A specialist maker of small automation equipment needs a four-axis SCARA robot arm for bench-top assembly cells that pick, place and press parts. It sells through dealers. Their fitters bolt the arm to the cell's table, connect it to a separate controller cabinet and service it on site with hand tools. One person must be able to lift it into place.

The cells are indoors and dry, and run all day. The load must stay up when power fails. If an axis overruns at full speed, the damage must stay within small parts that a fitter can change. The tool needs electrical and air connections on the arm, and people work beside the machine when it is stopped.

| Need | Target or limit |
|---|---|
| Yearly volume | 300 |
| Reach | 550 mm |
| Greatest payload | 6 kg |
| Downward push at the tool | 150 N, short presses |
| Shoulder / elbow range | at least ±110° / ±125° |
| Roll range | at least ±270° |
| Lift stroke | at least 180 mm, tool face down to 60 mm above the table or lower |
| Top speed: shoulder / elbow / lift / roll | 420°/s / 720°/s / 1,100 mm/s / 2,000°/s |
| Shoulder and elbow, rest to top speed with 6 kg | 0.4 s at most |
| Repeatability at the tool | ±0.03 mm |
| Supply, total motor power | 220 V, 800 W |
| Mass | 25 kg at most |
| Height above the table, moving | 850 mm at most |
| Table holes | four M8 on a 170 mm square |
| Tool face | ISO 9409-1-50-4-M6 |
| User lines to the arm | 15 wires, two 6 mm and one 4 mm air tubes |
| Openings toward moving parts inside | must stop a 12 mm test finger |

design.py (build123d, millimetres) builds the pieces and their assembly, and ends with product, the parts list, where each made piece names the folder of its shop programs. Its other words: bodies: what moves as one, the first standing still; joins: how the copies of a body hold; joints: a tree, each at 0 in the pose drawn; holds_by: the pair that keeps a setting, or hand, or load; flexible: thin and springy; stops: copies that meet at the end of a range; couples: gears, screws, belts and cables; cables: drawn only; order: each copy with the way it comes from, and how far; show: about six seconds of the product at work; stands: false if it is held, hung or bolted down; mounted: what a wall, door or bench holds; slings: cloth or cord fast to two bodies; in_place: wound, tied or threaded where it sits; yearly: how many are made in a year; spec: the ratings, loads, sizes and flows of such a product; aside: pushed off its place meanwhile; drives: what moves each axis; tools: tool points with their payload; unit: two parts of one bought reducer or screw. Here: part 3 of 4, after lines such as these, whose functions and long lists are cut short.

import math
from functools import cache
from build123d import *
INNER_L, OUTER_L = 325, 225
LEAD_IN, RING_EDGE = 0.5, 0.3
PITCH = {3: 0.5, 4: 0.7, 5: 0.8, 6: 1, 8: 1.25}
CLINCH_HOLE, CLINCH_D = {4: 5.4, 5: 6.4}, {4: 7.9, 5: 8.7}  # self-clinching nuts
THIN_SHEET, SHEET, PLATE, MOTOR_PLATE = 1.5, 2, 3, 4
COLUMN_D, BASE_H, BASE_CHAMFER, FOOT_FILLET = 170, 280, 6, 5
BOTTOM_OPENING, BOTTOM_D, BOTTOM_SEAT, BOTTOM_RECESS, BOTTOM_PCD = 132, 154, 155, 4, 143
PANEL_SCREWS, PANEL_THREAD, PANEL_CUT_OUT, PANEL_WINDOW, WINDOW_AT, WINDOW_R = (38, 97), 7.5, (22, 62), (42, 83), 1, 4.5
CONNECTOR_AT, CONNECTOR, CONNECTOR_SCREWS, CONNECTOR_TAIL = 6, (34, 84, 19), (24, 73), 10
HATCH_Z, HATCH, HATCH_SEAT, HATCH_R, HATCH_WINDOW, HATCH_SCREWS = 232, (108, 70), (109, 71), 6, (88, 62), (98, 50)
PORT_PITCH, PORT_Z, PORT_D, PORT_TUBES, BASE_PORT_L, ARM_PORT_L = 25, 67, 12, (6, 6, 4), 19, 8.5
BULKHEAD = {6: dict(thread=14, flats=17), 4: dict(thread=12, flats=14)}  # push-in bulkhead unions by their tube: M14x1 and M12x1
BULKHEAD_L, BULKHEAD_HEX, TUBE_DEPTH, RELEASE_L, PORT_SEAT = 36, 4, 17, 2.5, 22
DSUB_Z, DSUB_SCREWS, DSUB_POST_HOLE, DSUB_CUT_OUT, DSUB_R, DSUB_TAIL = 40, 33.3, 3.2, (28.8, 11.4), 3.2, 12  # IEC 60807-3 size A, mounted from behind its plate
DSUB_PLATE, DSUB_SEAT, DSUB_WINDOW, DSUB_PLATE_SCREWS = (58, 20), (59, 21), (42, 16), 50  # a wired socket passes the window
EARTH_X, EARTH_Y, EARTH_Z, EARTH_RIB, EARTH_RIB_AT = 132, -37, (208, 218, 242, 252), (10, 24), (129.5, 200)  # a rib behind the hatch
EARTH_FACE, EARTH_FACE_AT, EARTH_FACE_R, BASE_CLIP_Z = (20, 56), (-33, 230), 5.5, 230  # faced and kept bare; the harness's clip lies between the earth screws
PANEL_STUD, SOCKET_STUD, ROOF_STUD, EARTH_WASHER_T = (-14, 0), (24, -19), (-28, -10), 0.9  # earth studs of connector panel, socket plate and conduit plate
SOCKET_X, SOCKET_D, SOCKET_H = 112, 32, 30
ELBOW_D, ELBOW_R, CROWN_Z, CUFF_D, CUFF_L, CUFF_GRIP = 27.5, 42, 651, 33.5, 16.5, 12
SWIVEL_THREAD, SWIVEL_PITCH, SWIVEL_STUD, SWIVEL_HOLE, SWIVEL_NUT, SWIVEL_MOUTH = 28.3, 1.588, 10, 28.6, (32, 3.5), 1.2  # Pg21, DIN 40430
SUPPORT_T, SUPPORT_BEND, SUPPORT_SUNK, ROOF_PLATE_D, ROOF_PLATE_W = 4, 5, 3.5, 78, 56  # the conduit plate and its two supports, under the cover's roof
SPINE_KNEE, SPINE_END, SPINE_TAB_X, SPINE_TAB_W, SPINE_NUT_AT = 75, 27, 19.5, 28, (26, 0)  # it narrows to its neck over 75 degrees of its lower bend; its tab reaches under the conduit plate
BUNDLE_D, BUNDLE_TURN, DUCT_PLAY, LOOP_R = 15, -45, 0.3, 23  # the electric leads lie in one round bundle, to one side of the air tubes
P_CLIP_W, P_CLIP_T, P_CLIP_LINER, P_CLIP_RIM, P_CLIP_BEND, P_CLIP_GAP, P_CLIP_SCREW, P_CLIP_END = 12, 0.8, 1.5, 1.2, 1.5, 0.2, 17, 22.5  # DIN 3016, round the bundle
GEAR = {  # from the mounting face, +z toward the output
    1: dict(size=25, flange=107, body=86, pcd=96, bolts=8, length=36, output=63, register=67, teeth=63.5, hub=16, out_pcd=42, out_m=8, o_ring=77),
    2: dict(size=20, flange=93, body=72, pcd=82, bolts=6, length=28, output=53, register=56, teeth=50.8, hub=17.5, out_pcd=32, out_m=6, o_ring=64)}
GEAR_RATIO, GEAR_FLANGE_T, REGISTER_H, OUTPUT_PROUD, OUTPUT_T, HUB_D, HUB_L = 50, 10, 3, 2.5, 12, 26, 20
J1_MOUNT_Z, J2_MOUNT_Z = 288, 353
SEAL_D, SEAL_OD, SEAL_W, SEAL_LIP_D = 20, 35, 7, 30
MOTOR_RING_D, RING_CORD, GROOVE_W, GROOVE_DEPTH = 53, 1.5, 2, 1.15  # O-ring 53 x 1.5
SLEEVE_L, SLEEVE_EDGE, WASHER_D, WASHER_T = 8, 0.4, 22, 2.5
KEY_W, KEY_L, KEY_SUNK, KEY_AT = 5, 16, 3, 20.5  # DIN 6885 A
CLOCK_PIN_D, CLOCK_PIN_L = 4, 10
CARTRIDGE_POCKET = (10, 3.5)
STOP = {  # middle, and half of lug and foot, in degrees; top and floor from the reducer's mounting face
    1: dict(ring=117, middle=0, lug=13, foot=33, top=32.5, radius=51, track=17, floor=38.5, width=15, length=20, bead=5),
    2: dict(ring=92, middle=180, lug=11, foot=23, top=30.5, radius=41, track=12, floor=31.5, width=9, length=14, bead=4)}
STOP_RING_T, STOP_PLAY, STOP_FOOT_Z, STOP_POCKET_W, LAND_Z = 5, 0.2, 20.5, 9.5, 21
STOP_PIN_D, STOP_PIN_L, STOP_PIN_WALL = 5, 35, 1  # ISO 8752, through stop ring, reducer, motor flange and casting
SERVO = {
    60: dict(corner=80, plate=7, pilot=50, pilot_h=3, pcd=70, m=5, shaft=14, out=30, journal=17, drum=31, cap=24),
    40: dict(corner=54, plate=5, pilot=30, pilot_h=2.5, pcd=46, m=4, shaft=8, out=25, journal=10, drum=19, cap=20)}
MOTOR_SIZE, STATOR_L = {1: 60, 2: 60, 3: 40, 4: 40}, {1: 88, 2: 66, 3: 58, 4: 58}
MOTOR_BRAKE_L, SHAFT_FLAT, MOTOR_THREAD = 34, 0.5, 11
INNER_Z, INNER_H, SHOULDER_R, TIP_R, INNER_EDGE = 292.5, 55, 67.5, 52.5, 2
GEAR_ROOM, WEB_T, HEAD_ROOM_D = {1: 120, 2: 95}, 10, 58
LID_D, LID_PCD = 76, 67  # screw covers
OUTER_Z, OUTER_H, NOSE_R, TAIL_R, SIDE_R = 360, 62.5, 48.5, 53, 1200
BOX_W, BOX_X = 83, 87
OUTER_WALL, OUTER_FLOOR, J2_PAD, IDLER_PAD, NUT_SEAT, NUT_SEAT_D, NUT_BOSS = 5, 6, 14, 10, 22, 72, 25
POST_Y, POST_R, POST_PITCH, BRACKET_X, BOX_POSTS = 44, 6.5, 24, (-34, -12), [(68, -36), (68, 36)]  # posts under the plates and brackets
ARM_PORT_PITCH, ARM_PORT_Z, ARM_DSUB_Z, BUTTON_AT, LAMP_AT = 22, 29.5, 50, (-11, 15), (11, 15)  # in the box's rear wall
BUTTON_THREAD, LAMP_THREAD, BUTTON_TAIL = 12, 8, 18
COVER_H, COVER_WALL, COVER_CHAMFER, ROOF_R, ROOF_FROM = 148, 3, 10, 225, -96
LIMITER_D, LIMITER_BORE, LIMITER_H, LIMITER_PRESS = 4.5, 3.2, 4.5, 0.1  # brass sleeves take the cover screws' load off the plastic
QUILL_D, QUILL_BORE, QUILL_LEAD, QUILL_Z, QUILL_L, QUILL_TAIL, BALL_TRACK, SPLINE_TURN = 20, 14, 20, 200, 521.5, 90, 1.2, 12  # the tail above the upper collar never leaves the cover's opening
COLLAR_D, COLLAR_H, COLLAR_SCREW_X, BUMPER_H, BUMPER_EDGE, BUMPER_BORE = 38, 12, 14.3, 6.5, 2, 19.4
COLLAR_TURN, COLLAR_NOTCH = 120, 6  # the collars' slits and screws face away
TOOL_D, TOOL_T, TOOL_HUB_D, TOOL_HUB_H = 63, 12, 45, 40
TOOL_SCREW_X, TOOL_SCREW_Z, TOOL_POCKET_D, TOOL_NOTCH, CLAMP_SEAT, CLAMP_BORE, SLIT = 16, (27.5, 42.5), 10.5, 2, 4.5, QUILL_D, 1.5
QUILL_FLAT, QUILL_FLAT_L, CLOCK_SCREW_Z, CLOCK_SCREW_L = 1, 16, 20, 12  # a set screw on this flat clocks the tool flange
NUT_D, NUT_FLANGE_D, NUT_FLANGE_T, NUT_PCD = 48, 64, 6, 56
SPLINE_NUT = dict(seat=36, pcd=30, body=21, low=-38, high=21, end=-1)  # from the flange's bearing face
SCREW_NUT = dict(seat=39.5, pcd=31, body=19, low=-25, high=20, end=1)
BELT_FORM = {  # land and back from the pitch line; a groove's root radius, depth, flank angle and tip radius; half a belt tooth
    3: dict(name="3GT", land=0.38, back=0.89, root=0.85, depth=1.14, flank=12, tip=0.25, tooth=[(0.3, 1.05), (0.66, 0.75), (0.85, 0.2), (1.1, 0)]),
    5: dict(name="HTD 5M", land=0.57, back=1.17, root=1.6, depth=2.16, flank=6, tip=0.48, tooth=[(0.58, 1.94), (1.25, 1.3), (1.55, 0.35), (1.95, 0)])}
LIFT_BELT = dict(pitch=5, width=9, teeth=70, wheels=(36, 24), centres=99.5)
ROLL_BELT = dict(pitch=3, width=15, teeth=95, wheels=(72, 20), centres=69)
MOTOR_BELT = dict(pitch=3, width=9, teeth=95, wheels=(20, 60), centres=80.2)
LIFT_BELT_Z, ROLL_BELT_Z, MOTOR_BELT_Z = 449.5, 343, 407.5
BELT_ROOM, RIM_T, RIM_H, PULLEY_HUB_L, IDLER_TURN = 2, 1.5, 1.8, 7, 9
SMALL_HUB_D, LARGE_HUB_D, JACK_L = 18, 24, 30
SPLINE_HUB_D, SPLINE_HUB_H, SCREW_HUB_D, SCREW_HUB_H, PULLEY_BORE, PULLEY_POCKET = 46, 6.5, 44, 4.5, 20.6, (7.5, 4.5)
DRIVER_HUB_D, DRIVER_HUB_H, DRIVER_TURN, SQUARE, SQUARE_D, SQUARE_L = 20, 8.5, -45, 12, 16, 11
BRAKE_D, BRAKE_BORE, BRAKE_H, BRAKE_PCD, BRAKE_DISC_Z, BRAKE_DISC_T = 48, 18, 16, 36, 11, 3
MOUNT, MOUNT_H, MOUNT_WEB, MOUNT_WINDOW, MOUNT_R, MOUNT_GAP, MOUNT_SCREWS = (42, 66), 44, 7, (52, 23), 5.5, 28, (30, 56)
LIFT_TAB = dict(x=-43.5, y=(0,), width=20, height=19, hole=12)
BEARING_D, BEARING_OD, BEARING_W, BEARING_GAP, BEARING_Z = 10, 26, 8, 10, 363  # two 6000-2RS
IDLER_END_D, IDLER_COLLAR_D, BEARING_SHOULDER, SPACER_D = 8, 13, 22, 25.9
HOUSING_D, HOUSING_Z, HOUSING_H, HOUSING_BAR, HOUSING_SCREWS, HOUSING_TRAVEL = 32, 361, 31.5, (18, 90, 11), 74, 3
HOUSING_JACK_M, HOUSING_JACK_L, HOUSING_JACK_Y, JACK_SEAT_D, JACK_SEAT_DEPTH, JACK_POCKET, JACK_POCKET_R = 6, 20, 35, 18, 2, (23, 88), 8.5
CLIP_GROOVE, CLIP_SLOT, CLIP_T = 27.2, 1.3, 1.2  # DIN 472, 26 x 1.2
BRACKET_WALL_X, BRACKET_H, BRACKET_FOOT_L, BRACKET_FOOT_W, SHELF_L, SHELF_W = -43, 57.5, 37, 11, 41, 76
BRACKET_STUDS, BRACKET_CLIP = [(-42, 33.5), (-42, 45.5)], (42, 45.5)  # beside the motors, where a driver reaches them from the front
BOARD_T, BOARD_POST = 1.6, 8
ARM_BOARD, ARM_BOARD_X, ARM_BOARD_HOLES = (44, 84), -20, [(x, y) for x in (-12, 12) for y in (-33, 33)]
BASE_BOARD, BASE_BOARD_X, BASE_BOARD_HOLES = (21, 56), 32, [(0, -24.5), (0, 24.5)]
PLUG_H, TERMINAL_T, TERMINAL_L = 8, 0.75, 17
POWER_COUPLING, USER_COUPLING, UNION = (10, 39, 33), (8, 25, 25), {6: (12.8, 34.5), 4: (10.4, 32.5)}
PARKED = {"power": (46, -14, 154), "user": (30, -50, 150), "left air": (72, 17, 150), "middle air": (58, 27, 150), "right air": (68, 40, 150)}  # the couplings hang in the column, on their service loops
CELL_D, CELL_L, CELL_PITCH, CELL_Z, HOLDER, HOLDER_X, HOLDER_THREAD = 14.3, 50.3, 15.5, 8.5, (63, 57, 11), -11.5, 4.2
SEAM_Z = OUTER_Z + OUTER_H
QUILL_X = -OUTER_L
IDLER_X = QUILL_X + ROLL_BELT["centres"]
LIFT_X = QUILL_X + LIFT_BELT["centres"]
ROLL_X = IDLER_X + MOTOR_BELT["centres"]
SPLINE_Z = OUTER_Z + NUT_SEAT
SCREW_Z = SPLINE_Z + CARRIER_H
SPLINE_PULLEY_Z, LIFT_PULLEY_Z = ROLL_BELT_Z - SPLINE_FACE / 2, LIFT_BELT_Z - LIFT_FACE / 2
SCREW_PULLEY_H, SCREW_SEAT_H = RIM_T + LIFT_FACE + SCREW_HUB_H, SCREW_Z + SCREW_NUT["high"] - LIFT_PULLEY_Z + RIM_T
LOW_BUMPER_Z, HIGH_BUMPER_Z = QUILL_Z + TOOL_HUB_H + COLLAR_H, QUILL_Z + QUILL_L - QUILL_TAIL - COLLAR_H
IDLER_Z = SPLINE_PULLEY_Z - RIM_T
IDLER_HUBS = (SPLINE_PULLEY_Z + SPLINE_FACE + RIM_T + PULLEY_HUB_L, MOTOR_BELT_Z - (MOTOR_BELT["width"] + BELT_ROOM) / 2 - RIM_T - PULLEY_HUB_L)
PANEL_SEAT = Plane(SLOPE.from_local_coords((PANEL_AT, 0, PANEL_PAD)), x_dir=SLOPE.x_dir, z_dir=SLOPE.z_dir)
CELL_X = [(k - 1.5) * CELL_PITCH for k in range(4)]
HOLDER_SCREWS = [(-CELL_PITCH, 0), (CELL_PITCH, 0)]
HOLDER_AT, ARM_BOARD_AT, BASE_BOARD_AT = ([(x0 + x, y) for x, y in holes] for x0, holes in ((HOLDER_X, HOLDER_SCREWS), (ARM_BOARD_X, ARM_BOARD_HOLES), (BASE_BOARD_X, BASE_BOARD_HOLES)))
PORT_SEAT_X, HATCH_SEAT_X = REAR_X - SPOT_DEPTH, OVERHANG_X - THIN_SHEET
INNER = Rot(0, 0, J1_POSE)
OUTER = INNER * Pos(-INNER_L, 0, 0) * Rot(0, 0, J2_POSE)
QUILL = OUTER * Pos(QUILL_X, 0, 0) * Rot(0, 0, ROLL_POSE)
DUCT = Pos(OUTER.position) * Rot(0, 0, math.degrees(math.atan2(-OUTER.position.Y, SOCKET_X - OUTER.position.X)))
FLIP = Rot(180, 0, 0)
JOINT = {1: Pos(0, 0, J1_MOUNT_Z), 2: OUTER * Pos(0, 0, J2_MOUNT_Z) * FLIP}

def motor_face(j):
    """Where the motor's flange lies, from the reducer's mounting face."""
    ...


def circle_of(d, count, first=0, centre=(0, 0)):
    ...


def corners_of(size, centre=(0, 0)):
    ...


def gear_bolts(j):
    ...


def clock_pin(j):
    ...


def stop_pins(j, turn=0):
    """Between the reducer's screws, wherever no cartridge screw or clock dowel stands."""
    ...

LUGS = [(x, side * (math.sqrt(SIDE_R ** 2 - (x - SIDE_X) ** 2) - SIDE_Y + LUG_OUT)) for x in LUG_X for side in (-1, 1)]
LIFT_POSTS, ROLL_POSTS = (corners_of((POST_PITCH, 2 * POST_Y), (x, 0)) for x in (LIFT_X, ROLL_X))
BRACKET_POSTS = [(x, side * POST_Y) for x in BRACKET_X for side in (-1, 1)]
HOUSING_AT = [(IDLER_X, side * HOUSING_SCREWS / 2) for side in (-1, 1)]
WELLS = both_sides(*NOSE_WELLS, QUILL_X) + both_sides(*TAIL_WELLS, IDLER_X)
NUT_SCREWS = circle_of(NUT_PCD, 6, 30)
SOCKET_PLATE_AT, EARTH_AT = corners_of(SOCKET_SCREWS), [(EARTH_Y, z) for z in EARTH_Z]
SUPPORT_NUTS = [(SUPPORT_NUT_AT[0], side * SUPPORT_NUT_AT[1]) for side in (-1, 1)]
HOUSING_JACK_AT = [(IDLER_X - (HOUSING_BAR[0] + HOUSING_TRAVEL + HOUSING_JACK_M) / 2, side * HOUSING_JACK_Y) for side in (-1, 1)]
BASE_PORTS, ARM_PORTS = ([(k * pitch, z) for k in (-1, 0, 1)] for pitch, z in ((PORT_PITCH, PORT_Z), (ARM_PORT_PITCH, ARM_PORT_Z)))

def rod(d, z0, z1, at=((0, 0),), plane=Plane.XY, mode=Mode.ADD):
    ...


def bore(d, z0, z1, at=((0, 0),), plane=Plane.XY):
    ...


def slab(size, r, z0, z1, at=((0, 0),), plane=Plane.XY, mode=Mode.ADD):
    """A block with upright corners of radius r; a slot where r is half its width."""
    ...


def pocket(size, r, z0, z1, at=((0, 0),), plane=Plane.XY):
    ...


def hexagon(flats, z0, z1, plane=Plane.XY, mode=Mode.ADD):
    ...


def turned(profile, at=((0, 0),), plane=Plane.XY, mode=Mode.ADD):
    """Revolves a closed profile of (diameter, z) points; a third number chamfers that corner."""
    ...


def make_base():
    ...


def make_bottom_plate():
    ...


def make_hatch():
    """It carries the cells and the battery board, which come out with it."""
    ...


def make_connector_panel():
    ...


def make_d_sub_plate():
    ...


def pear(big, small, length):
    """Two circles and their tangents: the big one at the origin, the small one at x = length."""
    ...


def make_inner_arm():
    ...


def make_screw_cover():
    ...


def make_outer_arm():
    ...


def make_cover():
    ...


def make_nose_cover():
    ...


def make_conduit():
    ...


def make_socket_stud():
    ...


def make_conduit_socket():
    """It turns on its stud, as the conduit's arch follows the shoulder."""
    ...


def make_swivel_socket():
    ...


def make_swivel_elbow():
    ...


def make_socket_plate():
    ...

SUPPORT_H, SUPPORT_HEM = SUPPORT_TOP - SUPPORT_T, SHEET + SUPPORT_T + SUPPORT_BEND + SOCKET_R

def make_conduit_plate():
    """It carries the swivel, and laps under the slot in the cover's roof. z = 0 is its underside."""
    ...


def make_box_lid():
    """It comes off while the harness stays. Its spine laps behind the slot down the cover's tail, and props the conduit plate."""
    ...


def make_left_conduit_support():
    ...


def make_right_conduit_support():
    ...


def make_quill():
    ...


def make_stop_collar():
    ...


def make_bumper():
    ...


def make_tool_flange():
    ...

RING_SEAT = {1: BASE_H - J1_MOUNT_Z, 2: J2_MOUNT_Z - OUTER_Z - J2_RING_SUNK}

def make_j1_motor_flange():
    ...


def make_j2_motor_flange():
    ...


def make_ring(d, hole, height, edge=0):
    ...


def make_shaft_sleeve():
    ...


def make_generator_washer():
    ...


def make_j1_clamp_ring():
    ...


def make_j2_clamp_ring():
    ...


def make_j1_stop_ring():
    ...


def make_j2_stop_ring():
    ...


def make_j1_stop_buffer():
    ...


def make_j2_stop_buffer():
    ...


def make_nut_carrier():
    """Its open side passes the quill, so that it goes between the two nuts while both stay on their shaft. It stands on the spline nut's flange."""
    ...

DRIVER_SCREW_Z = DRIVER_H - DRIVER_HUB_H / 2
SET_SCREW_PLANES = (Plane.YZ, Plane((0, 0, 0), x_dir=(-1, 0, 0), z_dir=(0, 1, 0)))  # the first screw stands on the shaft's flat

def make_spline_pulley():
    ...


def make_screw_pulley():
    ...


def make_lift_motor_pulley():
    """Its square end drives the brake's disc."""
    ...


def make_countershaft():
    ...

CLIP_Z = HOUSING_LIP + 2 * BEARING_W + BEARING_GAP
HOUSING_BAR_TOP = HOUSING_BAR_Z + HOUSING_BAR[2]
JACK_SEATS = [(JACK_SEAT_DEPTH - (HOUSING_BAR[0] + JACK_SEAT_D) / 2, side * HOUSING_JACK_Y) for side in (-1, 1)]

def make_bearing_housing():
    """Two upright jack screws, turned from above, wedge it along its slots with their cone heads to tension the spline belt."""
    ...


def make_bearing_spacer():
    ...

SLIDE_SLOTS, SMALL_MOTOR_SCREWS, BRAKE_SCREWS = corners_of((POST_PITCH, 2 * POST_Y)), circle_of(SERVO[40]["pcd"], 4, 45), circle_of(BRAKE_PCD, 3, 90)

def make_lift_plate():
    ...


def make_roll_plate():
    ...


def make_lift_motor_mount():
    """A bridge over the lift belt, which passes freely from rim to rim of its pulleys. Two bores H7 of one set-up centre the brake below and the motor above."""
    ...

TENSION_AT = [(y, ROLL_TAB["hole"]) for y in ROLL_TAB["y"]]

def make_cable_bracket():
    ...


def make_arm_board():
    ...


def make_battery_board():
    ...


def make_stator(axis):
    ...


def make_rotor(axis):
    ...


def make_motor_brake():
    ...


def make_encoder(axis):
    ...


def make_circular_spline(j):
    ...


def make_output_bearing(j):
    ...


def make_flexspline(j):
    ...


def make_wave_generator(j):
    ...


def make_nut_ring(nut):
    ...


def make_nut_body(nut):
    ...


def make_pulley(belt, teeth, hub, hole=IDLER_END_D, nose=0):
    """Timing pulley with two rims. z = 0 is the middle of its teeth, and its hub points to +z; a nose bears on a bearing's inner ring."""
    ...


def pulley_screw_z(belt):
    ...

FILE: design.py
def make_belt(belt):
    """The first wheel stands at the origin, the second along +x."""
    form, (a, b) = BELT_FORM[belt["pitch"]], [teeth * belt["pitch"] / 2 / math.pi for teeth in belt["wheels"]]
    line = pear(a, b, belt["centres"]).face().outer_wire()
    start, places = line.param_at_point((-a, 0, 0)), []
    for k in range(belt["teeth"]):
        at, along = (ask((start + k / belt["teeth"]) % 1) for ask in (line.position_at, line.tangent_at))
        places.append(Plane(at, x_dir=along * along.cross(Vector(belt["centres"] / 2, 0) - at).Z, z_dir=(0, 0, 1)).location)
    flank = [(x, form["land"] + y) for x, y in form["tooth"]] + [(form["tooth"][-1][0], 0)]
    with BuildPart() as loop:
        with BuildSketch():
            add(pear(a + form["back"], b + form["back"], belt["centres"]))
            add(pear(a - form["land"], b - form["land"], belt["centres"]), mode=Mode.SUBTRACT)
            with Locations(*places):
                Polygon(*flank[::-1], *[(-x, y) for x, y in flank], align=None)
        extrude(amount=belt["width"] / 2, both=True)
    return loop.part


def make_brake_magnet():
    disc = (BRAKE_DISC_Z - 0.05, BRAKE_DISC_Z + BRAKE_DISC_T + 0.05)
    with BuildPart() as magnet:
        turned([(BRAKE_BORE, 0), (BRAKE_D - 0.02, 0, LEAD_IN), (BRAKE_D - 0.02, BRAKE_H, LEAD_IN), (BRAKE_BORE, BRAKE_H)])
        bore(BRAKE_PCD + 0.1, *disc)
        bore(3, 0, 7, BRAKE_SCREWS)
    return magnet.part


def make_brake_disc():
    with BuildPart() as disc:
        rod(BRAKE_PCD, BRAKE_DISC_Z, BRAKE_DISC_Z + BRAKE_DISC_T)
        pocket((SQUARE + 0.08, SQUARE + 0.08), 0, 0, BRAKE_H)
        chamfer(disc.edges().filter_by(GeomType.LINE).group_by(Axis.Z)[-1], LEAD_IN)
    return disc.part


# ---- Bought: connectors, fittings and cells. z = 0 is the wall's outer face.
def make_main_connector():
    """42 crimp contacts in a keyed rectangular shell."""
    with BuildPart() as connector:
        slab(CONNECTOR[:2], 2, 0, CONNECTOR[2])
        slab((PANEL_CUT_OUT[0] - 1, PANEL_CUT_OUT[1] - 1), 2, -CONNECTOR_TAIL, 0)
        pocket((CONNECTOR[0] - 6, PANEL_CUT_OUT[1] + 2), 2, 7, CONNECTOR[2])
        slab((3, 6), 0, 7, CONNECTOR[2], [(CONNECTOR[0] / 2 - 3, 12)])
        with Locations((0, 0, 11)):
            with GridLocations(7, 4.2, 3, 14):
                Cylinder(0.8, 8)
        bore(3, 0, 7, corners_of(CONNECTOR_SCREWS))
    return connector.part


def make_air_fitting(tube, proud):
    """Each end has a socket of full depth and a release collar; the inner collar passes the tapped hole."""
    thread, tail = BULKHEAD[tube]["thread"], proud - BULKHEAD_L
    with BuildPart() as fitting:
        hexagon(BULKHEAD[tube]["flats"], 0, BULKHEAD_HEX)
        rod(PORT_D, 0, proud - RELEASE_L)
        turned([(0, 0), (thread, 0), (thread, tail + RELEASE_L, LEAD_IN), (0, tail + RELEASE_L)])
        for end, inward in ((proud, -1), (tail, 1)):
            rod(tube + 2, end, end + inward * RELEASE_L)
            rod(tube + 6, end, end + inward * (RELEASE_L - 1))
            bore(tube, end, end + inward * TUBE_DEPTH)
        bore(tube - 2, tail, proud)
    return fitting.part


def make_d_sub():
    """DA-15 socket, with a clinched nut behind each end of its flange."""
    with BuildPart() as socket:
        slab((39.2, 12.5), 1, -1, 0)
        slab((27.5, 10.7), 2.5, -DSUB_TAIL, -1)
        rod(5.2, -4, -1, circle_of(DSUB_SCREWS, 2))
        with BuildSketch() as shell:
            Trapezoid(25.4, 7.9, 80)
            fillet(shell.vertices(), 2.3)
        extrude(amount=6)
        bore(1.1, 1, 6, [((k - 7) * 1.37, 1.42 * (-1) ** (k + 1)) for k in range(15)])
        bore(3, -4, 0, circle_of(DSUB_SCREWS, 2))
    return socket.part


def make_coupling(size):
    """A keyed plug, latched in its receptacle."""
    thick, wide, long = size
    with BuildPart() as coupling:
        slab((thick, wide), 0.5, -long / 2, long / 2)
        slab((thick + 2, wide + 2), 0.5, -long / 4, long / 6)
        slab((3, 4), 0, 0, long / 2 - 2, [(thick / 2 + 1.5, 0)])
    return coupling.part


def make_air_union(tube):
    d, half = UNION[tube][0], UNION[tube][1] / 2
    side = [(0, 1), (tube, 1), (tube, half), (d - 1, half), (d - 1, half - 1), (tube + 2, half - 1), (tube + 2, half - 2), (d, half - 2, LEAD_IN)]
    with BuildPart() as union:
        turned(side + [(size, -z, *edge) for size, z, *edge in side[::-1]])
        bore(tube - 2, -1, 1)
    return union.part


def make_button_body():
    with BuildPart() as body:
        turned([(0, -BUTTON_TAIL), (10, -BUTTON_TAIL), (10, -12), (BUTTON_THREAD, -12), (BUTTON_THREAD, 0), (14, 0), (14, 1.5, 0.8), (9.1, 1.5), (9.1, -2.5), (0, -2.5)])
    return body.part


def make_button_cap():
    with BuildPart() as cap:
        turned([(0, -1), (9, -1), (9, 1.8, 0.25), (0, 1.8)])
    return cap.part


def make_lamp():
    with BuildPart() as lamp:
        turned([(0, -BUTTON_TAIL), (LAMP_THREAD, -BUTTON_TAIL, 0.4), (LAMP_THREAD, 0), (10, 0), (10, 1.5, 0.5), (5, 1.5), (5, 2.5, 0.9), (0, 2.5)])
    return lamp.part


def make_cell_holder():
    with BuildPart() as holder:
        slab(HOLDER[:2], 2, 0, HOLDER[2])
        bore(CELL_D + 0.04, -CELL_L / 2 - 0.02, CELL_L / 2 + 0.02, [(x, CELL_Z) for x in CELL_X], Plane.XZ)
        bore(3, 0, HOLDER_THREAD, HOLDER_SCREWS)
    return holder.part


def make_cell():
    with BuildPart() as cell:
        turned([(0, 0), (CELL_D, 0, 0.4), (CELL_D, CELL_L - 1.2, 0.4), (5.1, CELL_L - 1.2), (5.1, CELL_L), (0, CELL_L)])
    return cell.part


def make_ring_terminal():
    with BuildPart() as terminal:
        rod(8, 0, TERMINAL_T)
        slab((7, 2.8), 0, 0, TERMINAL_T, [(4.5, 0)])
        rod(4.3, 7, TERMINAL_L, [(0, 2.15)], Plane.YZ)
        bore(4.3, 0, TERMINAL_T)
    return terminal.part


P_CLIP_AXIS, P_CLIP_LEGS = BUNDLE_D / 2 + P_CLIP_LINER + P_CLIP_T, 2 * P_CLIP_T + P_CLIP_GAP


def make_clip_band():
    """Its lower leg lies on z = 0, the bundle runs along y, and the screw stands at +x."""
    loop, knee, low, high = P_CLIP_AXIS - P_CLIP_T / 2, P_CLIP_BEND + P_CLIP_T / 2, P_CLIP_T / 2, P_CLIP_LEGS - P_CLIP_T / 2
    fall = math.degrees(math.asin((P_CLIP_AXIS - high - knee) / (loop + knee)))
    heel = (loop + knee) * math.cos(math.radians(fall))
    with BuildPart() as band:
        with BuildLine(Plane.XZ) as path:
            Line((P_CLIP_END, low), (0, low))
            CenterArc((0, P_CLIP_AXIS), loop, -90, -270 - fall)
            CenterArc((heel, high + knee), knee, 180 - fall, 90 + fall)
            Line((heel, high), (P_CLIP_END, high))
        with BuildSketch(Plane((P_CLIP_END, 0, low), x_dir=(0, 1, 0), z_dir=(-1, 0, 0))):
            Rectangle(P_CLIP_W, P_CLIP_T)
        sweep(path=path.line)
        bore(5.3, 0, P_CLIP_LEGS, [(P_CLIP_SCREW, 0)])
        fillet(band.edges().filter_by(Axis.Z).group_by(Axis.X)[-1], 0.4 * P_CLIP_W)
    return band.part


def make_clip_liner():
    """A rubber channel that lines the band and covers its edges."""
    with BuildPart() as liner:
        with BuildSketch(Plane.YZ) as channel:
            with Locations((0, P_CLIP_LINER / 2)):
                Rectangle(P_CLIP_W + 2 * P_CLIP_RIM, 2 * P_CLIP_T + P_CLIP_LINER)
            with Locations((0, P_CLIP_T / 2)):
                Rectangle(P_CLIP_W + 0.1, P_CLIP_T + 0.1, mode=Mode.SUBTRACT)
            Rectangle(P_CLIP_W - 4, 2 * P_CLIP_T, mode=Mode.SUBTRACT)
        extrude(amount=0.45 * BUNDLE_D)
        revolve(channel.sketch, Axis((0, 0, P_CLIP_AXIS), (0, 1, 0)), 293)
        split(bisect_by=Plane.XY)
    return liner.part


# ---- Standard parts
KEY_FLATS = {3: 2.5, 4: 3, 5: 4, 6: 5, 8: 6}


def screw_shank(m, length):
    return [(0, -length), (m, -length, 0.6 * PITCH[m])]


@cache
def make_cap_screw(m, length):
    """ISO 4762."""
    head = {3: 5.5, 4: 7, 5: 8.5, 6: 10, 8: 13}[m]
    with BuildPart() as screw:
        turned([*screw_shank(m, length), (m, 0), (head, 0), (head, m, m / 10), (0, m)])
        hexagon(KEY_FLATS[m], 0.45 * m, m, mode=Mode.SUBTRACT)
    return screw.part


@cache
def make_button_screw(m, length):
    """ISO 7380."""
    head, height = 1.9 * m, 0.55 * m
    with BuildPart() as screw:
        turned([*screw_shank(m, length), (m, 0), (head, 0), (head, 0.15 * height), (0.9 * head, 0.4 * height), (0.45 * head, height), (0, height)])
        hexagon(KEY_FLATS[m] - 0.5, 0.35 * height, height, mode=Mode.SUBTRACT)
    return screw.part


def make_countersunk_screw(m, length):
    """ISO 10642."""
    with BuildPart() as screw:
        turned([*screw_shank(m, length), (m, -0.62 * m), (2.24 * m, 0), (0, 0)])
        hexagon({3: 2, 4: 2.5, 6: 4}[m], -0.44 * m, 0, mode=Mode.SUBTRACT)
    return screw.part


def make_set_screw(m, length):
    """ISO 4026."""
    with BuildPart() as screw:
        turned([*screw_shank(m, length), (m, 0), (0, 0)])
        hexagon(m / 2, -m / 2, 0, mode=Mode.SUBTRACT)
    return screw.part


def make_hexagon_part(m, flats, height, stud=0, hole=0):
    """Hexagon bolts, nuts, standoffs and jack posts: a stud below z = 0, a thread down from the top."""
    with BuildPart() as part:
        hexagon(flats, 0, height)
        if stud:
            turned([*screw_shank(m, stud), (m, 0), (0, 0)])
        if hole:
            bore(m, height - hole, height)
    return part.part


def make_clinch_nut(m):
    with BuildPart() as nut:
        turned([(m, -0.9), (CLINCH_HOLE[m], -0.9), (CLINCH_HOLE[m], 0), (CLINCH_D[m], 0), (CLINCH_D[m], 2), (m, 2)])
    return nut.part


def make_clinch_stud(m, length):
    with BuildPart() as stud:
        turned([(0, 0), (m, 0), (m, length, 0.6 * PITCH[m]), (0, length)])
    return stud.part


def make_dowel(d, length):
    """ISO 2338."""
    with BuildPart() as dowel:
        turned([(0, 0), (d, 0, d / 10), (d, length, d / 10), (0, length)])
    return dowel.part


def make_spring_pin():
    """ISO 8752, with its slot toward -y."""
    hole = STOP_PIN_D - 2 * STOP_PIN_WALL
    with BuildPart() as pin:
        turned([(hole, 0), (STOP_PIN_D, 0, LEAD_IN), (STOP_PIN_D, -STOP_PIN_L, LEAD_IN), (hole, -STOP_PIN_L)])
        pocket((0.6, STOP_PIN_D), 0, -STOP_PIN_L, 0, [(0, -STOP_PIN_D / 2)])
    return pin.part


def make_o_ring(d):
    with BuildPart() as ring:
        Torus((d + RING_CORD) / 2, RING_CORD / 2)
    return ring.part


def make_shaft_seal():
    """DIN 3760 A, with its lip toward +z."""
    with BuildPart() as seal:
        turned([(SEAL_D + 3, 0), (SEAL_OD, 0, LEAD_IN), (SEAL_OD, SEAL_W, LEAD_IN), (SEAL_OD - 4, SEAL_W), (SEAL_OD - 4, 2), (SEAL_D + 4.5, 2), (SEAL_D + 4.5, SEAL_W - 0.4),
                (SEAL_D + 3, SEAL_W - 0.4), (SEAL_D, SEAL_W - 2), (SEAL_D + 3, 2)])
    return seal.part


def make_key():
    with BuildPart() as key:
        slab((KEY_W, KEY_L), KEY_W / 2, 0, KEY_W)
    return key.part


def make_circlip():
    with BuildPart() as clip:
        with BuildSketch():
            Circle(CLIP_GROOVE / 2)
            with Locations((0, -0.6)):
                Circle(CLIP_GROOVE / 2 - 2.2, mode=Mode.SUBTRACT)
            with Locations((-4.6, -10), (4.6, -10)):
                Circle(2.2)
                Circle(1, mode=Mode.SUBTRACT)
            Rectangle(5.3, CLIP_GROOVE, align=(Align.CENTER, Align.MAX), mode=Mode.SUBTRACT)
        extrude(amount=CLIP_T)
    return clip.part


# ---- Where things sit
def on(frame, points, z=0, turn=Pos()):
    return [frame * Pos(x, y, z) * turn for x, y in points]


def set_screw_places(frame, z, shaft):
    return [frame * plane.location * Pos(0, z, shaft / 2 - flat + SET_SCREW_L) for plane, flat in zip(SET_SCREW_PLANES, (SHAFT_FLAT, 0.01))]


SET_SCREW_L, WASHER_H = 5, {4: 0.8, 5: 1}
BOTTOM = Pos(0, 0, BOTTOM_RECESS - THIN_SHEET)
PANEL = PANEL_SEAT.location
HATCH_PLACE, BASE_WALL_PLACE = Plane.YZ.offset(HATCH_SEAT_X).location * Pos(0, HATCH_Z), Plane.YZ.offset(PORT_SEAT_X).location
BODY, SEAM = OUTER * Pos(0, 0, OUTER_Z), OUTER * Pos(0, 0, SEAM_Z)
BOX_WALL = BODY * Plane.YZ.offset(BOX_X).location
ARM = INNER * Pos(0, 0, INNER_Z)
LID = {1: ARM * Pos(0, 0, INNER_H), 2: ARM * Pos(-INNER_L, 0, 0) * FLIP}
OUTPUT = {1: INNER * Pos(0, 0, J1_MOUNT_Z), 2: INNER * Pos(-INNER_L, 0, J2_MOUNT_Z) * FLIP}
MOTOR = {1: JOINT[1] * Pos(0, 0, motor_face(1)), 2: JOINT[2] * Pos(0, 0, motor_face(2)),
         3: SEAM * Pos(LIFT_X, 0, MOTOR_PLATE + MOUNT_H) * FLIP, 4: SEAM * Pos(ROLL_X, 0, MOTOR_PLATE) * FLIP}
SPLINE_SEAT, SCREW_SEAT = OUTER * Pos(QUILL_X, 0, SPLINE_Z), OUTER * Pos(QUILL_X, 0, SCREW_Z)
LIFT_PLATE, ROLL_PLATE, IDLER = SEAM * Pos(LIFT_X, 0), SEAM * Pos(ROLL_X, 0), OUTER * Pos(IDLER_X, 0)
SPLINE_PULLEY, SCREW_PULLEY = QUILL * Pos(0, 0, SPLINE_PULLEY_Z), OUTER * Pos(QUILL_X, 0, LIFT_PULLEY_Z - RIM_T)
DRIVER, ROLL_DRIVER = OUTER * Pos(LIFT_X, 0, LIFT_PULLEY_Z) * Rot(0, 0, DRIVER_TURN), OUTER * Pos(ROLL_X, 0, MOTOR_BELT_Z)
IDLER_LOW, IDLER_HIGH = IDLER * Rot(0, 0, IDLER_TURN) * Pos(0, 0, ROLL_BELT_Z), IDLER * Rot(0, 0, IDLER_TURN) * Pos(0, 0, MOTOR_BELT_Z) * FLIP
BEARINGS = [IDLER * Pos(0, 0, BEARING_Z + k * (BEARING_W + BEARING_GAP)) for k in (0, 1)]
COLLARS = [QUILL * Pos(0, 0, z) * Rot(0, 0, COLLAR_TURN) for z in (LOW_BUMPER_Z - COLLAR_H, HIGH_BUMPER_Z)]
TOOL = QUILL * Pos(0, 0, QUILL_Z - TOOL_T)
ROOF, SOCKET = DUCT * Pos(0, 0, SEAM_Z + COVER_H), Pos(SOCKET_X, 0, BASE_H)
ROOF_PLATE, DECK_PLATE = SEAM * Pos(0, 0, SUPPORT_H), SOCKET * Pos(0, 0, -SUPPORT_T)  # the undersides of the two swivels' plates
STOPS = {j: JOINT[j] * Rot(0, 0, STOP[j]["middle"]) for j in JOINT}

BUFFERS = {j: [STOPS[j] * Pos(0, 0, STOP_FOOT_Z), STOPS[j] * Pos(0, 0, STOP[j]["top"]) * FLIP] for j in JOINT}
HUB_SCREWS = [(IDLER_LOW, pulley_screw_z(ROLL_BELT), BEARING_D), (IDLER_HIGH, pulley_screw_z(MOTOR_BELT), IDLER_END_D),
              (ROLL_DRIVER, pulley_screw_z(MOTOR_BELT), SERVO[40]["shaft"]), (DRIVER, DRIVER_SCREW_Z, SERVO[40]["shaft"])]
BOARD_SEATS = {"base": (HATCH_PLACE * FLIP, BASE_BOARD_AT, THIN_SHEET), "arm": (SEAM * Pos(0, 0, BRACKET_H), ARM_BOARD_AT, SHEET)}
BOARDS = {"base": HATCH_PLACE * FLIP * Pos(BASE_BOARD_X, 0, BOARD_POST), "arm": SEAM * Pos(ARM_BOARD_X, 0, BRACKET_H + BOARD_POST)}
HOLDER_PLACE = HATCH_PLACE * FLIP * Pos(HOLDER_X, 0)
RIB_FACE, BRACKET_FRONT = Plane.YZ.offset(EARTH_X).location, SEAM * Plane.YZ.offset(BRACKET_WALL_X).location
RIB_EARTHS = on(RIB_FACE, EARTH_AT)  # the leads of supply, connector panel, harness and socket plate
EARTH_STUDS = [(PANEL * Pos(*PANEL_STUD) * FLIP * Rot(0, 0, -90), SHEET, "Connector panel-1"), (DECK_PLATE * Pos(*SOCKET_STUD) * FLIP * Rot(0, 0, -90), SUPPORT_T, "Socket plate-1"),
               *[(BRACKET_FRONT * Pos(*at) * FLIP * Rot(0, 0, turn), SHEET, "Cable bracket-1") for at, turn in zip(BRACKET_STUDS, (0, -90))],
               (ROOF_PLATE * Pos(*ROOF_STUD) * FLIP * Rot(0, 0, 90), SUPPORT_T, "Conduit plate-1")]  # each stud's place, and the sheet that it is pressed into
EARTH = RIB_EARTHS + [place for place, *_ in EARTH_STUDS]
CLIP_SCREWS = [RIB_FACE * Pos(EARTH_Y, BASE_CLIP_Z, P_CLIP_LEGS), BRACKET_FRONT * Pos(*BRACKET_CLIP, -P_CLIP_LEGS) * FLIP]
CLIPS = [CLIP_SCREWS[0] * Rot(0, 180, 0) * Pos(-P_CLIP_SCREW, 0), CLIP_SCREWS[1] * Pos(-P_CLIP_SCREW, 0, -P_CLIP_LEGS)]  # the base's hangs past the end of its rib
HOUSING_JACK_Z = HOUSING_Z + HOUSING_BAR_TOP + HOUSING_JACK_AT[0][0] + 1.12 * HOUSING_JACK_M - (IDLER_X + JACK_SEATS[0][0] + JACK_SEAT_D / 2)  # cone lies on cone
EARTH_STACK = EARTH_WASHER_T + TERMINAL_T
D_SUBS = [BASE_WALL_PLACE * Pos(0, DSUB_Z), BOX_WALL * Pos(0, ARM_DSUB_Z)]
EAST, WEST, SOUTH = Plane.YZ.location, Plane.ZY.location, Plane.XZ.location

if __name__ == "__main__":
    sleeve, generator_washer, lid = make_shaft_sleeve(), make_generator_washer(), make_screw_cover()
    buffer = {1: make_j1_stop_buffer(), 2: make_j2_stop_buffer()}
    seal, key, motor_ring = make_shaft_seal(), make_key(), make_o_ring(MOTOR_RING_D)
    clock_dowel, stop_pin, nut_4 = make_dowel(CLOCK_PIN_D, CLOCK_PIN_L), make_spring_pin(), make_hexagon_part(4, 7, 3.2, hole=3.2)
    sunk_3, sunk_4, set_screw, clinch_nut = make_countersunk_screw(3, 8), make_countersunk_screw(4, 12), make_set_screw(4, SET_SCREW_L), make_clinch_nut(4)
    washer_4, washer_5, earth_washer = make_ring(9, 4.3, WASHER_H[4]), make_ring(10, 5.3, WASHER_H[5]), make_ring(8, 4.3, EARTH_WASHER_T)
    inner_ring, outer_ring = make_ring(15.1, BEARING_D, BEARING_W), make_ring(BEARING_OD, 15.1, BEARING_W)
    board_post, jack_post = make_hexagon_part(3, 5.5, BOARD_POST, hole=BOARD_POST), make_hexagon_part(3, 4.8, 5, 6, 4)
    swivel_nut, clip_band, clip_liner = make_hexagon_part(SWIVEL_THREAD, *SWIVEL_NUT, hole=SWIVEL_NUT[1]), make_clip_band(), make_clip_liner()
    d_sub_plate, limiter, union, housing_jack = make_d_sub_plate(), make_ring(LIMITER_D, LIMITER_BORE, LIMITER_H), make_air_union(6), make_countersunk_screw(HOUSING_JACK_M, HOUSING_JACK_L)
    collar, bumper, cell, d_sub, terminal = make_stop_collar(), make_bumper(), make_cell(), make_d_sub(), make_ring_terminal()
    base_fitting, arm_fitting, earth_stud = make_air_fitting(6, BASE_PORT_L), make_air_fitting(6, ARM_PORT_L), make_clinch_stud(4, 10)
    assembly = Compound(children=[
        make_base(),  # Base-1
        BOTTOM * make_bottom_plate(),  # Bottom plate-1
        *[place * make_button_screw(4, 8) for place in on(BOTTOM, circle_of(BOTTOM_PCD, 4, 45), 0, FLIP)],  # Bottom screw
        HATCH_PLACE * make_hatch(),  # Hatch-1
        *[place * make_button_screw(4, 8) for place in on(HATCH_PLACE, corners_of(HATCH_SCREWS), THIN_SHEET)],  # Hatch screw
        HOLDER_PLACE * make_cell_holder(),  # Cell holder-1
        *[place * make_button_screw(3, 5) for place in on(HATCH_PLACE, HOLDER_AT, THIN_SHEET)],  # Holder screw
        *[HOLDER_PLACE * Pos(x, CELL_L / 2, CELL_Z) * SOUTH * cell for x in CELL_X],  # Cell
        PANEL * make_connector_panel(),  # Connector panel-1
        *[place * make_button_screw(4, 8) for place in on(PANEL, corners_of(PANEL_SCREWS), SHEET)],  # Panel screw
        PANEL * Pos(CONNECTOR_AT, 0, SHEET) * make_main_connector(),  # Main connector-1
        *[place * make_button_screw(3, 6) for place in on(PANEL, corners_of(CONNECTOR_SCREWS, (CONNECTOR_AT, 0)), 0, FLIP)],  # Connector screw
        *[place * base_fitting for place in on(BASE_WALL_PLACE, BASE_PORTS[:2])],  # Base air fitting
        BASE_WALL_PLACE * Pos(*BASE_PORTS[2]) * make_air_fitting(4, BASE_PORT_L),  # Small base air fitting-1
        *[place * d_sub for place in D_SUBS],  # D-sub socket
        *[place * d_sub_plate for place in D_SUBS],  # D-sub plate
        *[place * jack_post for frame in D_SUBS for place in on(frame, circle_of(DSUB_SCREWS, 2), THIN_SHEET)],  # Jack post
        *[place * make_button_screw(3, 6) for frame in D_SUBS for place in on(frame, circle_of(DSUB_PLATE_SCREWS, 2), THIN_SHEET)],  # D-sub plate screw
        *[place * earth_washer for place in EARTH],  # Earth washer
        *[place * Pos(0, 0, EARTH_WASHER_T) * terminal for place in EARTH],  # Earth terminal
        *[place * Pos(0, 0, EARTH_STACK) * make_cap_screw(4, 8) for place in RIB_EARTHS],  # Earth screw
        *[place * Pos(0, 0, -sheet) * earth_stud for place, sheet, _ in EARTH_STUDS],  # Earth stud
        *[place * Pos(0, 0, EARTH_STACK) * nut_4 for place, *_ in EARTH_STUDS],  # Earth nut
        BOARDS["base"] * make_battery_board(),  # Battery board-1
        BOARDS["arm"] * make_arm_board(),  # Arm board-1
        *[place * board_post for frame, at, _ in BOARD_SEATS.values() for place in on(frame, at)],  # Board post
        *[place * make_button_screw(3, 5) for frame, at, sheet in BOARD_SEATS.values() for place in on(frame, at, -sheet, FLIP)],  # Post screw
        *[place * make_button_screw(3, 5) for frame, at, _ in BOARD_SEATS.values() for place in on(frame, at, BOARD_POST + BOARD_T)],  # Board screw
        JOINT[1] * make_j1_motor_flange(),  # J1 motor flange-1
        MOTOR[1] * make_stator(1),  # J1 stator-1
        MOTOR[1] * make_rotor(1),  # J1 rotor-1
        MOTOR[1] * make_encoder(1),  # J1 encoder-1
        JOINT[1] * make_circular_spline(1),  # J1 circular spline-1
        JOINT[1] * make_flexspline(1),  # J1 flexspline-1
        JOINT[1] * make_wave_generator(1),  # J1 wave generator-1
        OUTPUT[1] * make_output_bearing(1),  # J1 output bearing-1
        JOINT[1] * Pos(0, 0, GROOVE_DEPTH / 2) * make_o_ring(GEAR[1]["o_ring"]),  # J1 O-ring-1
        STOPS[1] * make_j1_stop_ring(),  # J1 stop ring-1
        *[place * buffer[1] for place in BUFFERS[1]],  # J1 stop buffer
        *[place * make_cap_screw(5, 35) for place in on(JOINT[1], gear_bolts(1), GEAR_FLANGE_T + STOP_RING_T)],  # J1 reducer screw
        OUTPUT[1] * Pos(0, 0, GEAR[1]["length"] + WEB_T) * make_j1_clamp_ring(),  # J1 clamp ring-1
        *[place * make_cap_screw(8, 20) for place in on(OUTPUT[1], circle_of(GEAR[1]["out_pcd"], 8), GEAR[1]["length"] + WEB_T + SHEET)],  # J1 output screw
        JOINT[2] * make_j2_motor_flange(),  # J2 motor flange-1
        MOTOR[2] * make_stator(2),  # J2 stator-1
        MOTOR[2] * make_rotor(2),  # J2 rotor-1
        MOTOR[2] * make_encoder(2),  # J2 encoder-1
        JOINT[2] * make_circular_spline(2),  # J2 circular spline-1
        JOINT[2] * make_flexspline(2),  # J2 flexspline-1
        JOINT[2] * make_wave_generator(2),  # J2 wave generator-1
        OUTPUT[2] * make_output_bearing(2),  # J2 output bearing-1
        JOINT[2] * Pos(0, 0, GROOVE_DEPTH / 2) * make_o_ring(GEAR[2]["o_ring"]),  # J2 O-ring-1
        STOPS[2] * make_j2_stop_ring(),  # J2 stop ring-1
        *[place * buffer[2] for place in BUFFERS[2]],  # J2 stop buffer
        *[place * make_cap_screw(5, 35) for place in on(JOINT[2], gear_bolts(2), GEAR_FLANGE_T + STOP_RING_T)],  # J2 reducer screw
        OUTPUT[2] * Pos(0, 0, GEAR[2]["length"] + WEB_T) * make_j2_clamp_ring(),  # J2 clamp ring-1
        *[place * make_cap_screw(6, 20) for place in on(OUTPUT[2], circle_of(GEAR[2]["out_pcd"], 8), GEAR[2]["length"] + WEB_T + SHEET)],  # J2 output screw
        *[place * make_cap_screw(5, 16) for j in JOINT for place in on(MOTOR[j], circle_of(SERVO[60]["pcd"], 4, 45), -SERVO[60]["plate"], FLIP)],  # Motor screw
        *[MOTOR[j] * Pos(0, 0, GROOVE_DEPTH / 2) * motor_ring for j in JOINT],  # Motor O-ring
        *[MOTOR[j] * Pos(0, 0, REGISTER_H + 0.8) * seal for j in JOINT],  # Shaft seal
        *[MOTOR[j] * Pos(0, 0, SERVO[60]["pilot_h"]) * sleeve for j in JOINT],  # Shaft sleeve
        *[MOTOR[j] * EAST * Pos(0, KEY_AT, SERVO[60]["shaft"] / 2 - KEY_SUNK) * key for j in JOINT],  # Key
        *[JOINT[j] * Pos(0, 0, HUB_L - GEAR[j]["hub"]) * generator_washer for j in JOINT],  # Generator washer
        *[JOINT[j] * Pos(0, 0, HUB_L - GEAR[j]["hub"] + WASHER_T) * make_cap_screw(5, 12) for j in JOINT],  # Generator screw
        *[JOINT[j] * Pos(*clock_pin(j)[0], RING_SEAT[j] - CLOCK_PIN_L / 2) * clock_dowel for j in JOINT],  # Clock dowel
        *[JOINT[j] * Pos(x, y, GEAR_FLANGE_T + STOP_RING_T) * Rot(0, 0, math.degrees(math.atan2(y, x))) * stop_pin for j in JOINT for x, y in stop_pins(j)],  # Stop pin
        *[place * make_button_screw(5, 12) for j in JOINT for place in on(JOINT[j], circle_of(GEAR[j]["pcd"], 2), RING_SEAT[j] + CARTRIDGE_POCKET[1], FLIP)],  # Cartridge screw
        ARM * make_inner_arm(),  # Inner arm-1
        *[place * lid for place in LID.values()],  # Screw cover
        *[place * sunk_3 for frame in LID.values() for place in on(frame, circle_of(LID_PCD, 3))],  # Screw cover screw
        BODY * make_outer_arm(),  # Outer arm-1
        SPLINE_SEAT * make_nut_ring(SPLINE_NUT),  # Spline nut ring-1
        QUILL * Pos(0, 0, SPLINE_Z) * make_nut_body(SPLINE_NUT),  # Spline nut-1
        SPLINE_SEAT * make_nut_carrier(),  # Nut carrier-1
        *[place * make_cap_screw(4, 35) for place in on(SPLINE_SEAT, NUT_SCREWS, -NUT_SEAT, FLIP)],  # Carrier screw
        SCREW_SEAT * make_nut_ring(SCREW_NUT),  # Screw nut ring-1
        SCREW_SEAT * make_nut_body(SCREW_NUT),  # Screw nut-1
        *[place * make_cap_screw(4, 14) for place in on(SCREW_SEAT, NUT_SCREWS, NUT_FLANGE_T)],  # Nut flange screw
        SPLINE_PULLEY * make_spline_pulley(),  # Spline pulley-1
        *[place * make_cap_screw(4, 12) for place in on(SPLINE_PULLEY, circle_of(SPLINE_NUT["pcd"], 4, 45), PULLEY_POCKET[1], FLIP)],  # Spline pulley screw
        SCREW_PULLEY * make_screw_pulley(),  # Screw pulley-1
        *[place * make_cap_screw(4, 12) for place in on(SCREW_PULLEY, circle_of(SCREW_NUT["pcd"], 4, 45), SCREW_PULLEY_H - PULLEY_POCKET[1])],  # Screw pulley screw
        IDLER * Pos(0, 0, HOUSING_Z) * make_bearing_housing(),  # Bearing housing-1
        *[place * washer_5 for place in on(BODY, HOUSING_AT, IDLER_PAD + HOUSING_BAR[2])],  # Housing washer
        *[place * make_cap_screw(5, 20) for place in on(BODY, HOUSING_AT, IDLER_PAD + HOUSING_BAR[2] + WASHER_H[5])],  # Housing screw
        *[place * housing_jack for place in on(OUTER, HOUSING_JACK_AT, HOUSING_JACK_Z)],  # Housing jack screw
        IDLER * Rot(0, 0, IDLER_TURN) * Pos(0, 0, IDLER_Z) * make_countershaft(),  # Countershaft-1
        *[place * inner_ring for place in BEARINGS],  # Bearing inner ring
        *[place * outer_ring for place in BEARINGS],  # Bearing outer ring
        BEARINGS[0] * Pos(0, 0, BEARING_W) * make_bearing_spacer(),  # Bearing spacer-1
        IDLER * Pos(0, 0, HOUSING_Z + CLIP_Z + CLIP_SLOT - CLIP_T) * make_circlip(),  # Circlip-1
        IDLER_LOW * make_pulley(ROLL_BELT, ROLL_BELT["wheels"][1], SMALL_HUB_D, BEARING_D, BEARING_Z - IDLER_HUBS[0]),  # Countershaft pinion-1
        IDLER_HIGH * make_pulley(MOTOR_BELT, MOTOR_BELT["wheels"][1], LARGE_HUB_D),  # Countershaft pulley-1
        ROLL_DRIVER * make_pulley(MOTOR_BELT, MOTOR_BELT["wheels"][0], SMALL_HUB_D),  # Roll motor pulley-1
        DRIVER * make_lift_motor_pulley(),  # Lift motor pulley-1
        *[place * set_screw for hub in HUB_SCREWS for place in set_screw_places(*hub)],  # Set screw
        OUTER * Pos(QUILL_X, 0, ROLL_BELT_Z) * make_belt(ROLL_BELT),  # Spline belt-1
        ROLL_DRIVER * Rot(0, 0, 180) * make_belt(MOTOR_BELT),  # Roll motor belt-1
        OUTER * Pos(QUILL_X, 0, LIFT_BELT_Z) * make_belt(LIFT_BELT),  # Lift belt-1
        ROLL_PLATE * make_roll_plate(),  # Roll plate-1
        MOTOR[4] * make_stator(4),  # J4 stator-1
        MOTOR[4] * make_rotor(4),  # J4 rotor-1
        MOTOR[4] * make_motor_brake(),  # J4 brake-1
        MOTOR[4] * make_encoder(4),  # J4 encoder-1
        LIFT_PLATE * make_lift_plate(),  # Lift plate-1
        LIFT_PLATE * Pos(0, 0, MOTOR_PLATE) * make_brake_magnet(),  # Lift brake magnet-1
        LIFT_PLATE * Pos(0, 0, MOTOR_PLATE) * Rot(0, 0, DRIVER_TURN) * make_brake_disc(),  # Lift brake disc-1
        *[place * make_cap_screw(3, 8) for place in on(LIFT_PLATE, BRAKE_SCREWS, 0, FLIP)],  # Brake screw
        LIFT_PLATE * Pos(0, 0, MOTOR_PLATE) * make_lift_motor_mount(),  # Lift motor mount-1
        *[place * make_cap_screw(4, 12) for place in on(LIFT_PLATE, corners_of(MOUNT_SCREWS), 0, FLIP)],  # Mount screw
        MOTOR[3] * make_stator(3),  # J3 stator-1
        MOTOR[3] * Rot(0, 0, -DRIVER_TURN) * make_rotor(3),  # J3 rotor-1
        MOTOR[3] * make_encoder(3),  # J3 encoder-1
        *[place * make_cap_screw(4, 12) for axis in (3, 4) for place in on(MOTOR[axis], SMALL_MOTOR_SCREWS, -SERVO[40]["plate"], FLIP)],  # Small motor screw
        *[place * washer_4 for place in on(SEAM, LIFT_POSTS + ROLL_POSTS, MOTOR_PLATE)],  # Plate washer
        *[place * make_cap_screw(4, 12) for place in on(SEAM, LIFT_POSTS + ROLL_POSTS, MOTOR_PLATE + WASHER_H[4])],  # Plate screw
        SEAM * Pos(QUILL_X + NUT_FLANGE_D / 2 + JACK_L, 0, LIFT_TAB["hole"]) * EAST * make_hexagon_part(4, 7, 2.8, JACK_L),  # Jack bolt-1
        LIFT_PLATE * Pos(LIFT_TAB["x"] - 3.2, 0, LIFT_TAB["hole"]) * EAST * nut_4,  # Jack nut-1
        SEAM * make_cable_bracket(),  # Cable bracket-1
        SEAM * make_left_conduit_support(),  # Left conduit support-1
        SEAM * make_right_conduit_support(),  # Right conduit support-1
        *[place * clinch_nut for place in on(ROOF_PLATE, [*SUPPORT_NUTS, SPINE_NUT_AT], -SUPPORT_T, FLIP)],  # Support nut
        *[place * make_cap_screw(4, 14) for place in on(SEAM, BRACKET_POSTS, SHEET + SUPPORT_T)],  # Bracket screw
        *[place * make_cap_screw(4, 12) for place in on(SEAM * EAST, TENSION_AT, BRACKET_WALL_X + SHEET)],  # Tension screw
        *[place * arm_fitting for place in on(BOX_WALL, ARM_PORTS[:2])],  # Arm air fitting
        BOX_WALL * Pos(*ARM_PORTS[2]) * make_air_fitting(4, ARM_PORT_L),  # Small arm air fitting-1
        BOX_WALL * Pos(*BUTTON_AT) * make_button_body(),  # Release button body-1
        BOX_WALL * Pos(*BUTTON_AT) * make_button_cap(),  # Release button-1
        BOX_WALL * Pos(*LAMP_AT) * make_lamp(),  # Status lamp-1
        SEAM * make_cover(),  # Cover-1
        *[place * make_cap_screw(3, 12) for place in on(SEAM, LUGS, LIMITER_H)],  # Cover screw
        BODY * Pos(QUILL_X, 0) * make_nose_cover(),  # Nose cover-1
        *[place * make_cap_screw(3, 10) for place in on(BODY, WELLS, -LIMITER_H, FLIP)],  # Nose cover screw
        *[place * limiter for place in on(SEAM, LUGS) + on(BODY, WELLS, -LIMITER_H)],  # Compression limiter
        QUILL * Pos(0, 0, QUILL_Z) * make_quill(),  # Quill-1
        *[place * bumper for place in (QUILL * Pos(0, 0, LOW_BUMPER_Z), QUILL * Pos(0, 0, HIGH_BUMPER_Z) * FLIP)],  # Bumper
        *[place * collar for place in COLLARS],  # Stop collar
        *[place * Pos(COLLAR_SCREW_X, -CLAMP_SEAT, COLLAR_H / 2) * SOUTH * make_cap_screw(4, 12) for place in COLLARS],  # Collar screw
        TOOL * make_tool_flange(),  # Tool flange-1

        *[TOOL * Pos(TOOL_SCREW_X, -CLAMP_SEAT, z) * SOUTH * make_cap_screw(5, 16) for z in TOOL_SCREW_Z],  # Flange screw
        TOOL * Pos(QUILL_FLAT - QUILL_D / 2 - CLOCK_SCREW_L, 0, CLOCK_SCREW_Z) * WEST * make_set_screw(5, CLOCK_SCREW_L),  # Flange set screw-1
        SOCKET * make_socket_plate(),  # Socket plate-1
        *[place * sunk_4 for place in on(SOCKET, SOCKET_PLATE_AT)],  # Socket plate screw
        SOCKET * make_socket_stud(),  # Socket stud-1
        SOCKET * make_conduit_socket(),  # Conduit socket-1
        ROOF_PLATE * make_conduit_plate(),  # Conduit plate-1
        *[place * sunk_4 for place in on(ROOF_PLATE, SUPPORT_NUTS, SUPPORT_T)],  # Conduit plate screw
        SEAM * make_box_lid(),  # Box lid-1
        *[place * sunk_4 for place in on(SEAM, BOX_POSTS, SUPPORT_T) + on(ROOF_PLATE, [SPINE_NUT_AT], SUPPORT_T)],  # Box lid screw
        ROOF * make_swivel_socket(),  # Swivel socket-1
        ROOF * make_swivel_elbow(),  # Swivel elbow-1
        *[place * Pos(0, 0, -SWIVEL_NUT[1]) * swivel_nut for place in (DECK_PLATE, ROOF_PLATE)],  # Swivel nut
        DUCT * Pos(0, 0, CROWN_Z) * make_conduit(),  # Conduit-1
        *[place * clip_band for place in CLIPS],  # Harness clip
        *[place * clip_liner for place in CLIPS],  # Harness clip liner
        *[place * washer_5 for place in CLIP_SCREWS],  # Clip washer
        *[place * Pos(0, 0, WASHER_H[5]) * make_cap_screw(5, 10) for place in CLIP_SCREWS],  # Clip screw
        BRACKET_FRONT * Pos(*BRACKET_CLIP, SHEET) * make_clinch_nut(5),  # Clip nut-1
        Pos(PARKED["power"]) * make_coupling(POWER_COUPLING),  # Power coupling-1
        Pos(PARKED["user"]) * make_coupling(USER_COUPLING),  # User coupling-1
        *[Pos(PARKED[name]) * union for name in ("left air", "middle air")],  # Air union
        Pos(PARKED["right air"]) * make_air_union(4),  # Small air union-1
    ])


# ---- The product
UP, DOWN, REAR = [0, 0, 1], [0, 0, -1], [1, 0, 0]


def point(frame, *local):
    return [round(v, 3) for v in (frame * Pos(*local)).position]


def way(frame, *local):
    return [round(v, 6) for v in (frame * Pos(*local)).position - frame.position]


def one(*names):
    return [name + "-1" for name in names]


def copies(name, last, first=1):
    return [f"{name}-{k}" for k in range(first, last + 1)]


def made(name, material, finish):
    return {name: {"folder": name.lower().replace(" ", "_").replace("-", "_"), "material": material, "finish": finish}}


def bought(name, material, finish, grams, threads=()):
    return {"bought": name, "material": material, "finish": finish, "grams": grams, **({"threads": list(threads)} if threads else {})}


def threads(d, z0, z1, at=((0, 0),), male=False, pitch=None):
    return [{"male": male, "d": d, "pitch": pitch or PITCH[d], "from": [x, y, z0], "to": [x, y, z1]} for x, y in at]


def servo(axis, watts, stator_g, rotor_g, encoder_g):
    name = f"AC servo motor J{axis}, {MOTOR_SIZE[axis]} mm flange, 220 V {watts} W, 3000 rpm rated and 6000 at most, 17-bit absolute encoder" + (", 24 V spring brake" if axis == 4 else "")
    out = SERVO[60]["out"]
    return {f"J{axis} stator": bought(name, "aluminium 6063-T6", "black paint", stator_g),
            f"J{axis} rotor": bought(name, "steel C45", "bright steel", rotor_g, threads(5, out, out - 12) if axis < 3 else ()),
            f"J{axis} encoder": bought(name, "PBT-GF30", "black plastic", encoder_g),
            **({"J4 brake": bought(name, "steel C45", "black paint", 250)} if axis == 4 else {})}


def reducer(j, *grams):
    gear = GEAR[j]
    name = f"strain wave reducer unit, size {gear['size']}, {GEAR_RATIO} to 1, with crossed roller output bearing and {len(stop_pins(j))} pin holes in its flange"
    holes = {"output bearing": threads(gear["out_m"], gear["length"], gear["length"] - 10.5, circle_of(gear["out_pcd"], 8)),
             "circular spline": threads(5, 0, GEAR_FLANGE_T, circle_of(gear["pcd"], 2) + clock_pin(j))}
    return {f"J{j} {part}": bought(name, "alloy steel 42CrMo4", "bright steel", g, holes.get(part, ()))
            for part, g in zip(("circular spline", "output bearing", "flexspline", "wave generator"), grams)}


def nut_threads(nut):
    face = nut["high"] if nut["end"] > 0 else nut["low"]
    return threads(4, face, face - nut["end"] * 8, circle_of(nut["pcd"], 4, 45))


def pulley(belt, teeth, hub, grams, hole=IDLER_END_D):
    holes = [{"male": False, "d": 4, "pitch": PITCH[4], "from": point(plane.location, 0, pulley_screw_z(belt), hub / 2), "to": point(plane.location, 0, pulley_screw_z(belt), hole / 2)} for plane in SET_SCREW_PLANES]
    return bought(f"timing pulley {BELT_FORM[belt['pitch']]['name']}, {teeth} teeth, {belt['width']} mm belt, bore {hole}", "aluminium 6061-T6", "aluminium", grams, holes)


def timing_belt(belt, grams):
    return {**bought(f"timing belt {BELT_FORM[belt['pitch']]['name']}, {belt['width']} wide, endless, {belt['teeth'] * belt['pitch']} long", "rubber CR", "black rubber", grams), "flexible": True}


def ratio(belt):
    return max(belt["wheels"]) / min(belt["wheels"])
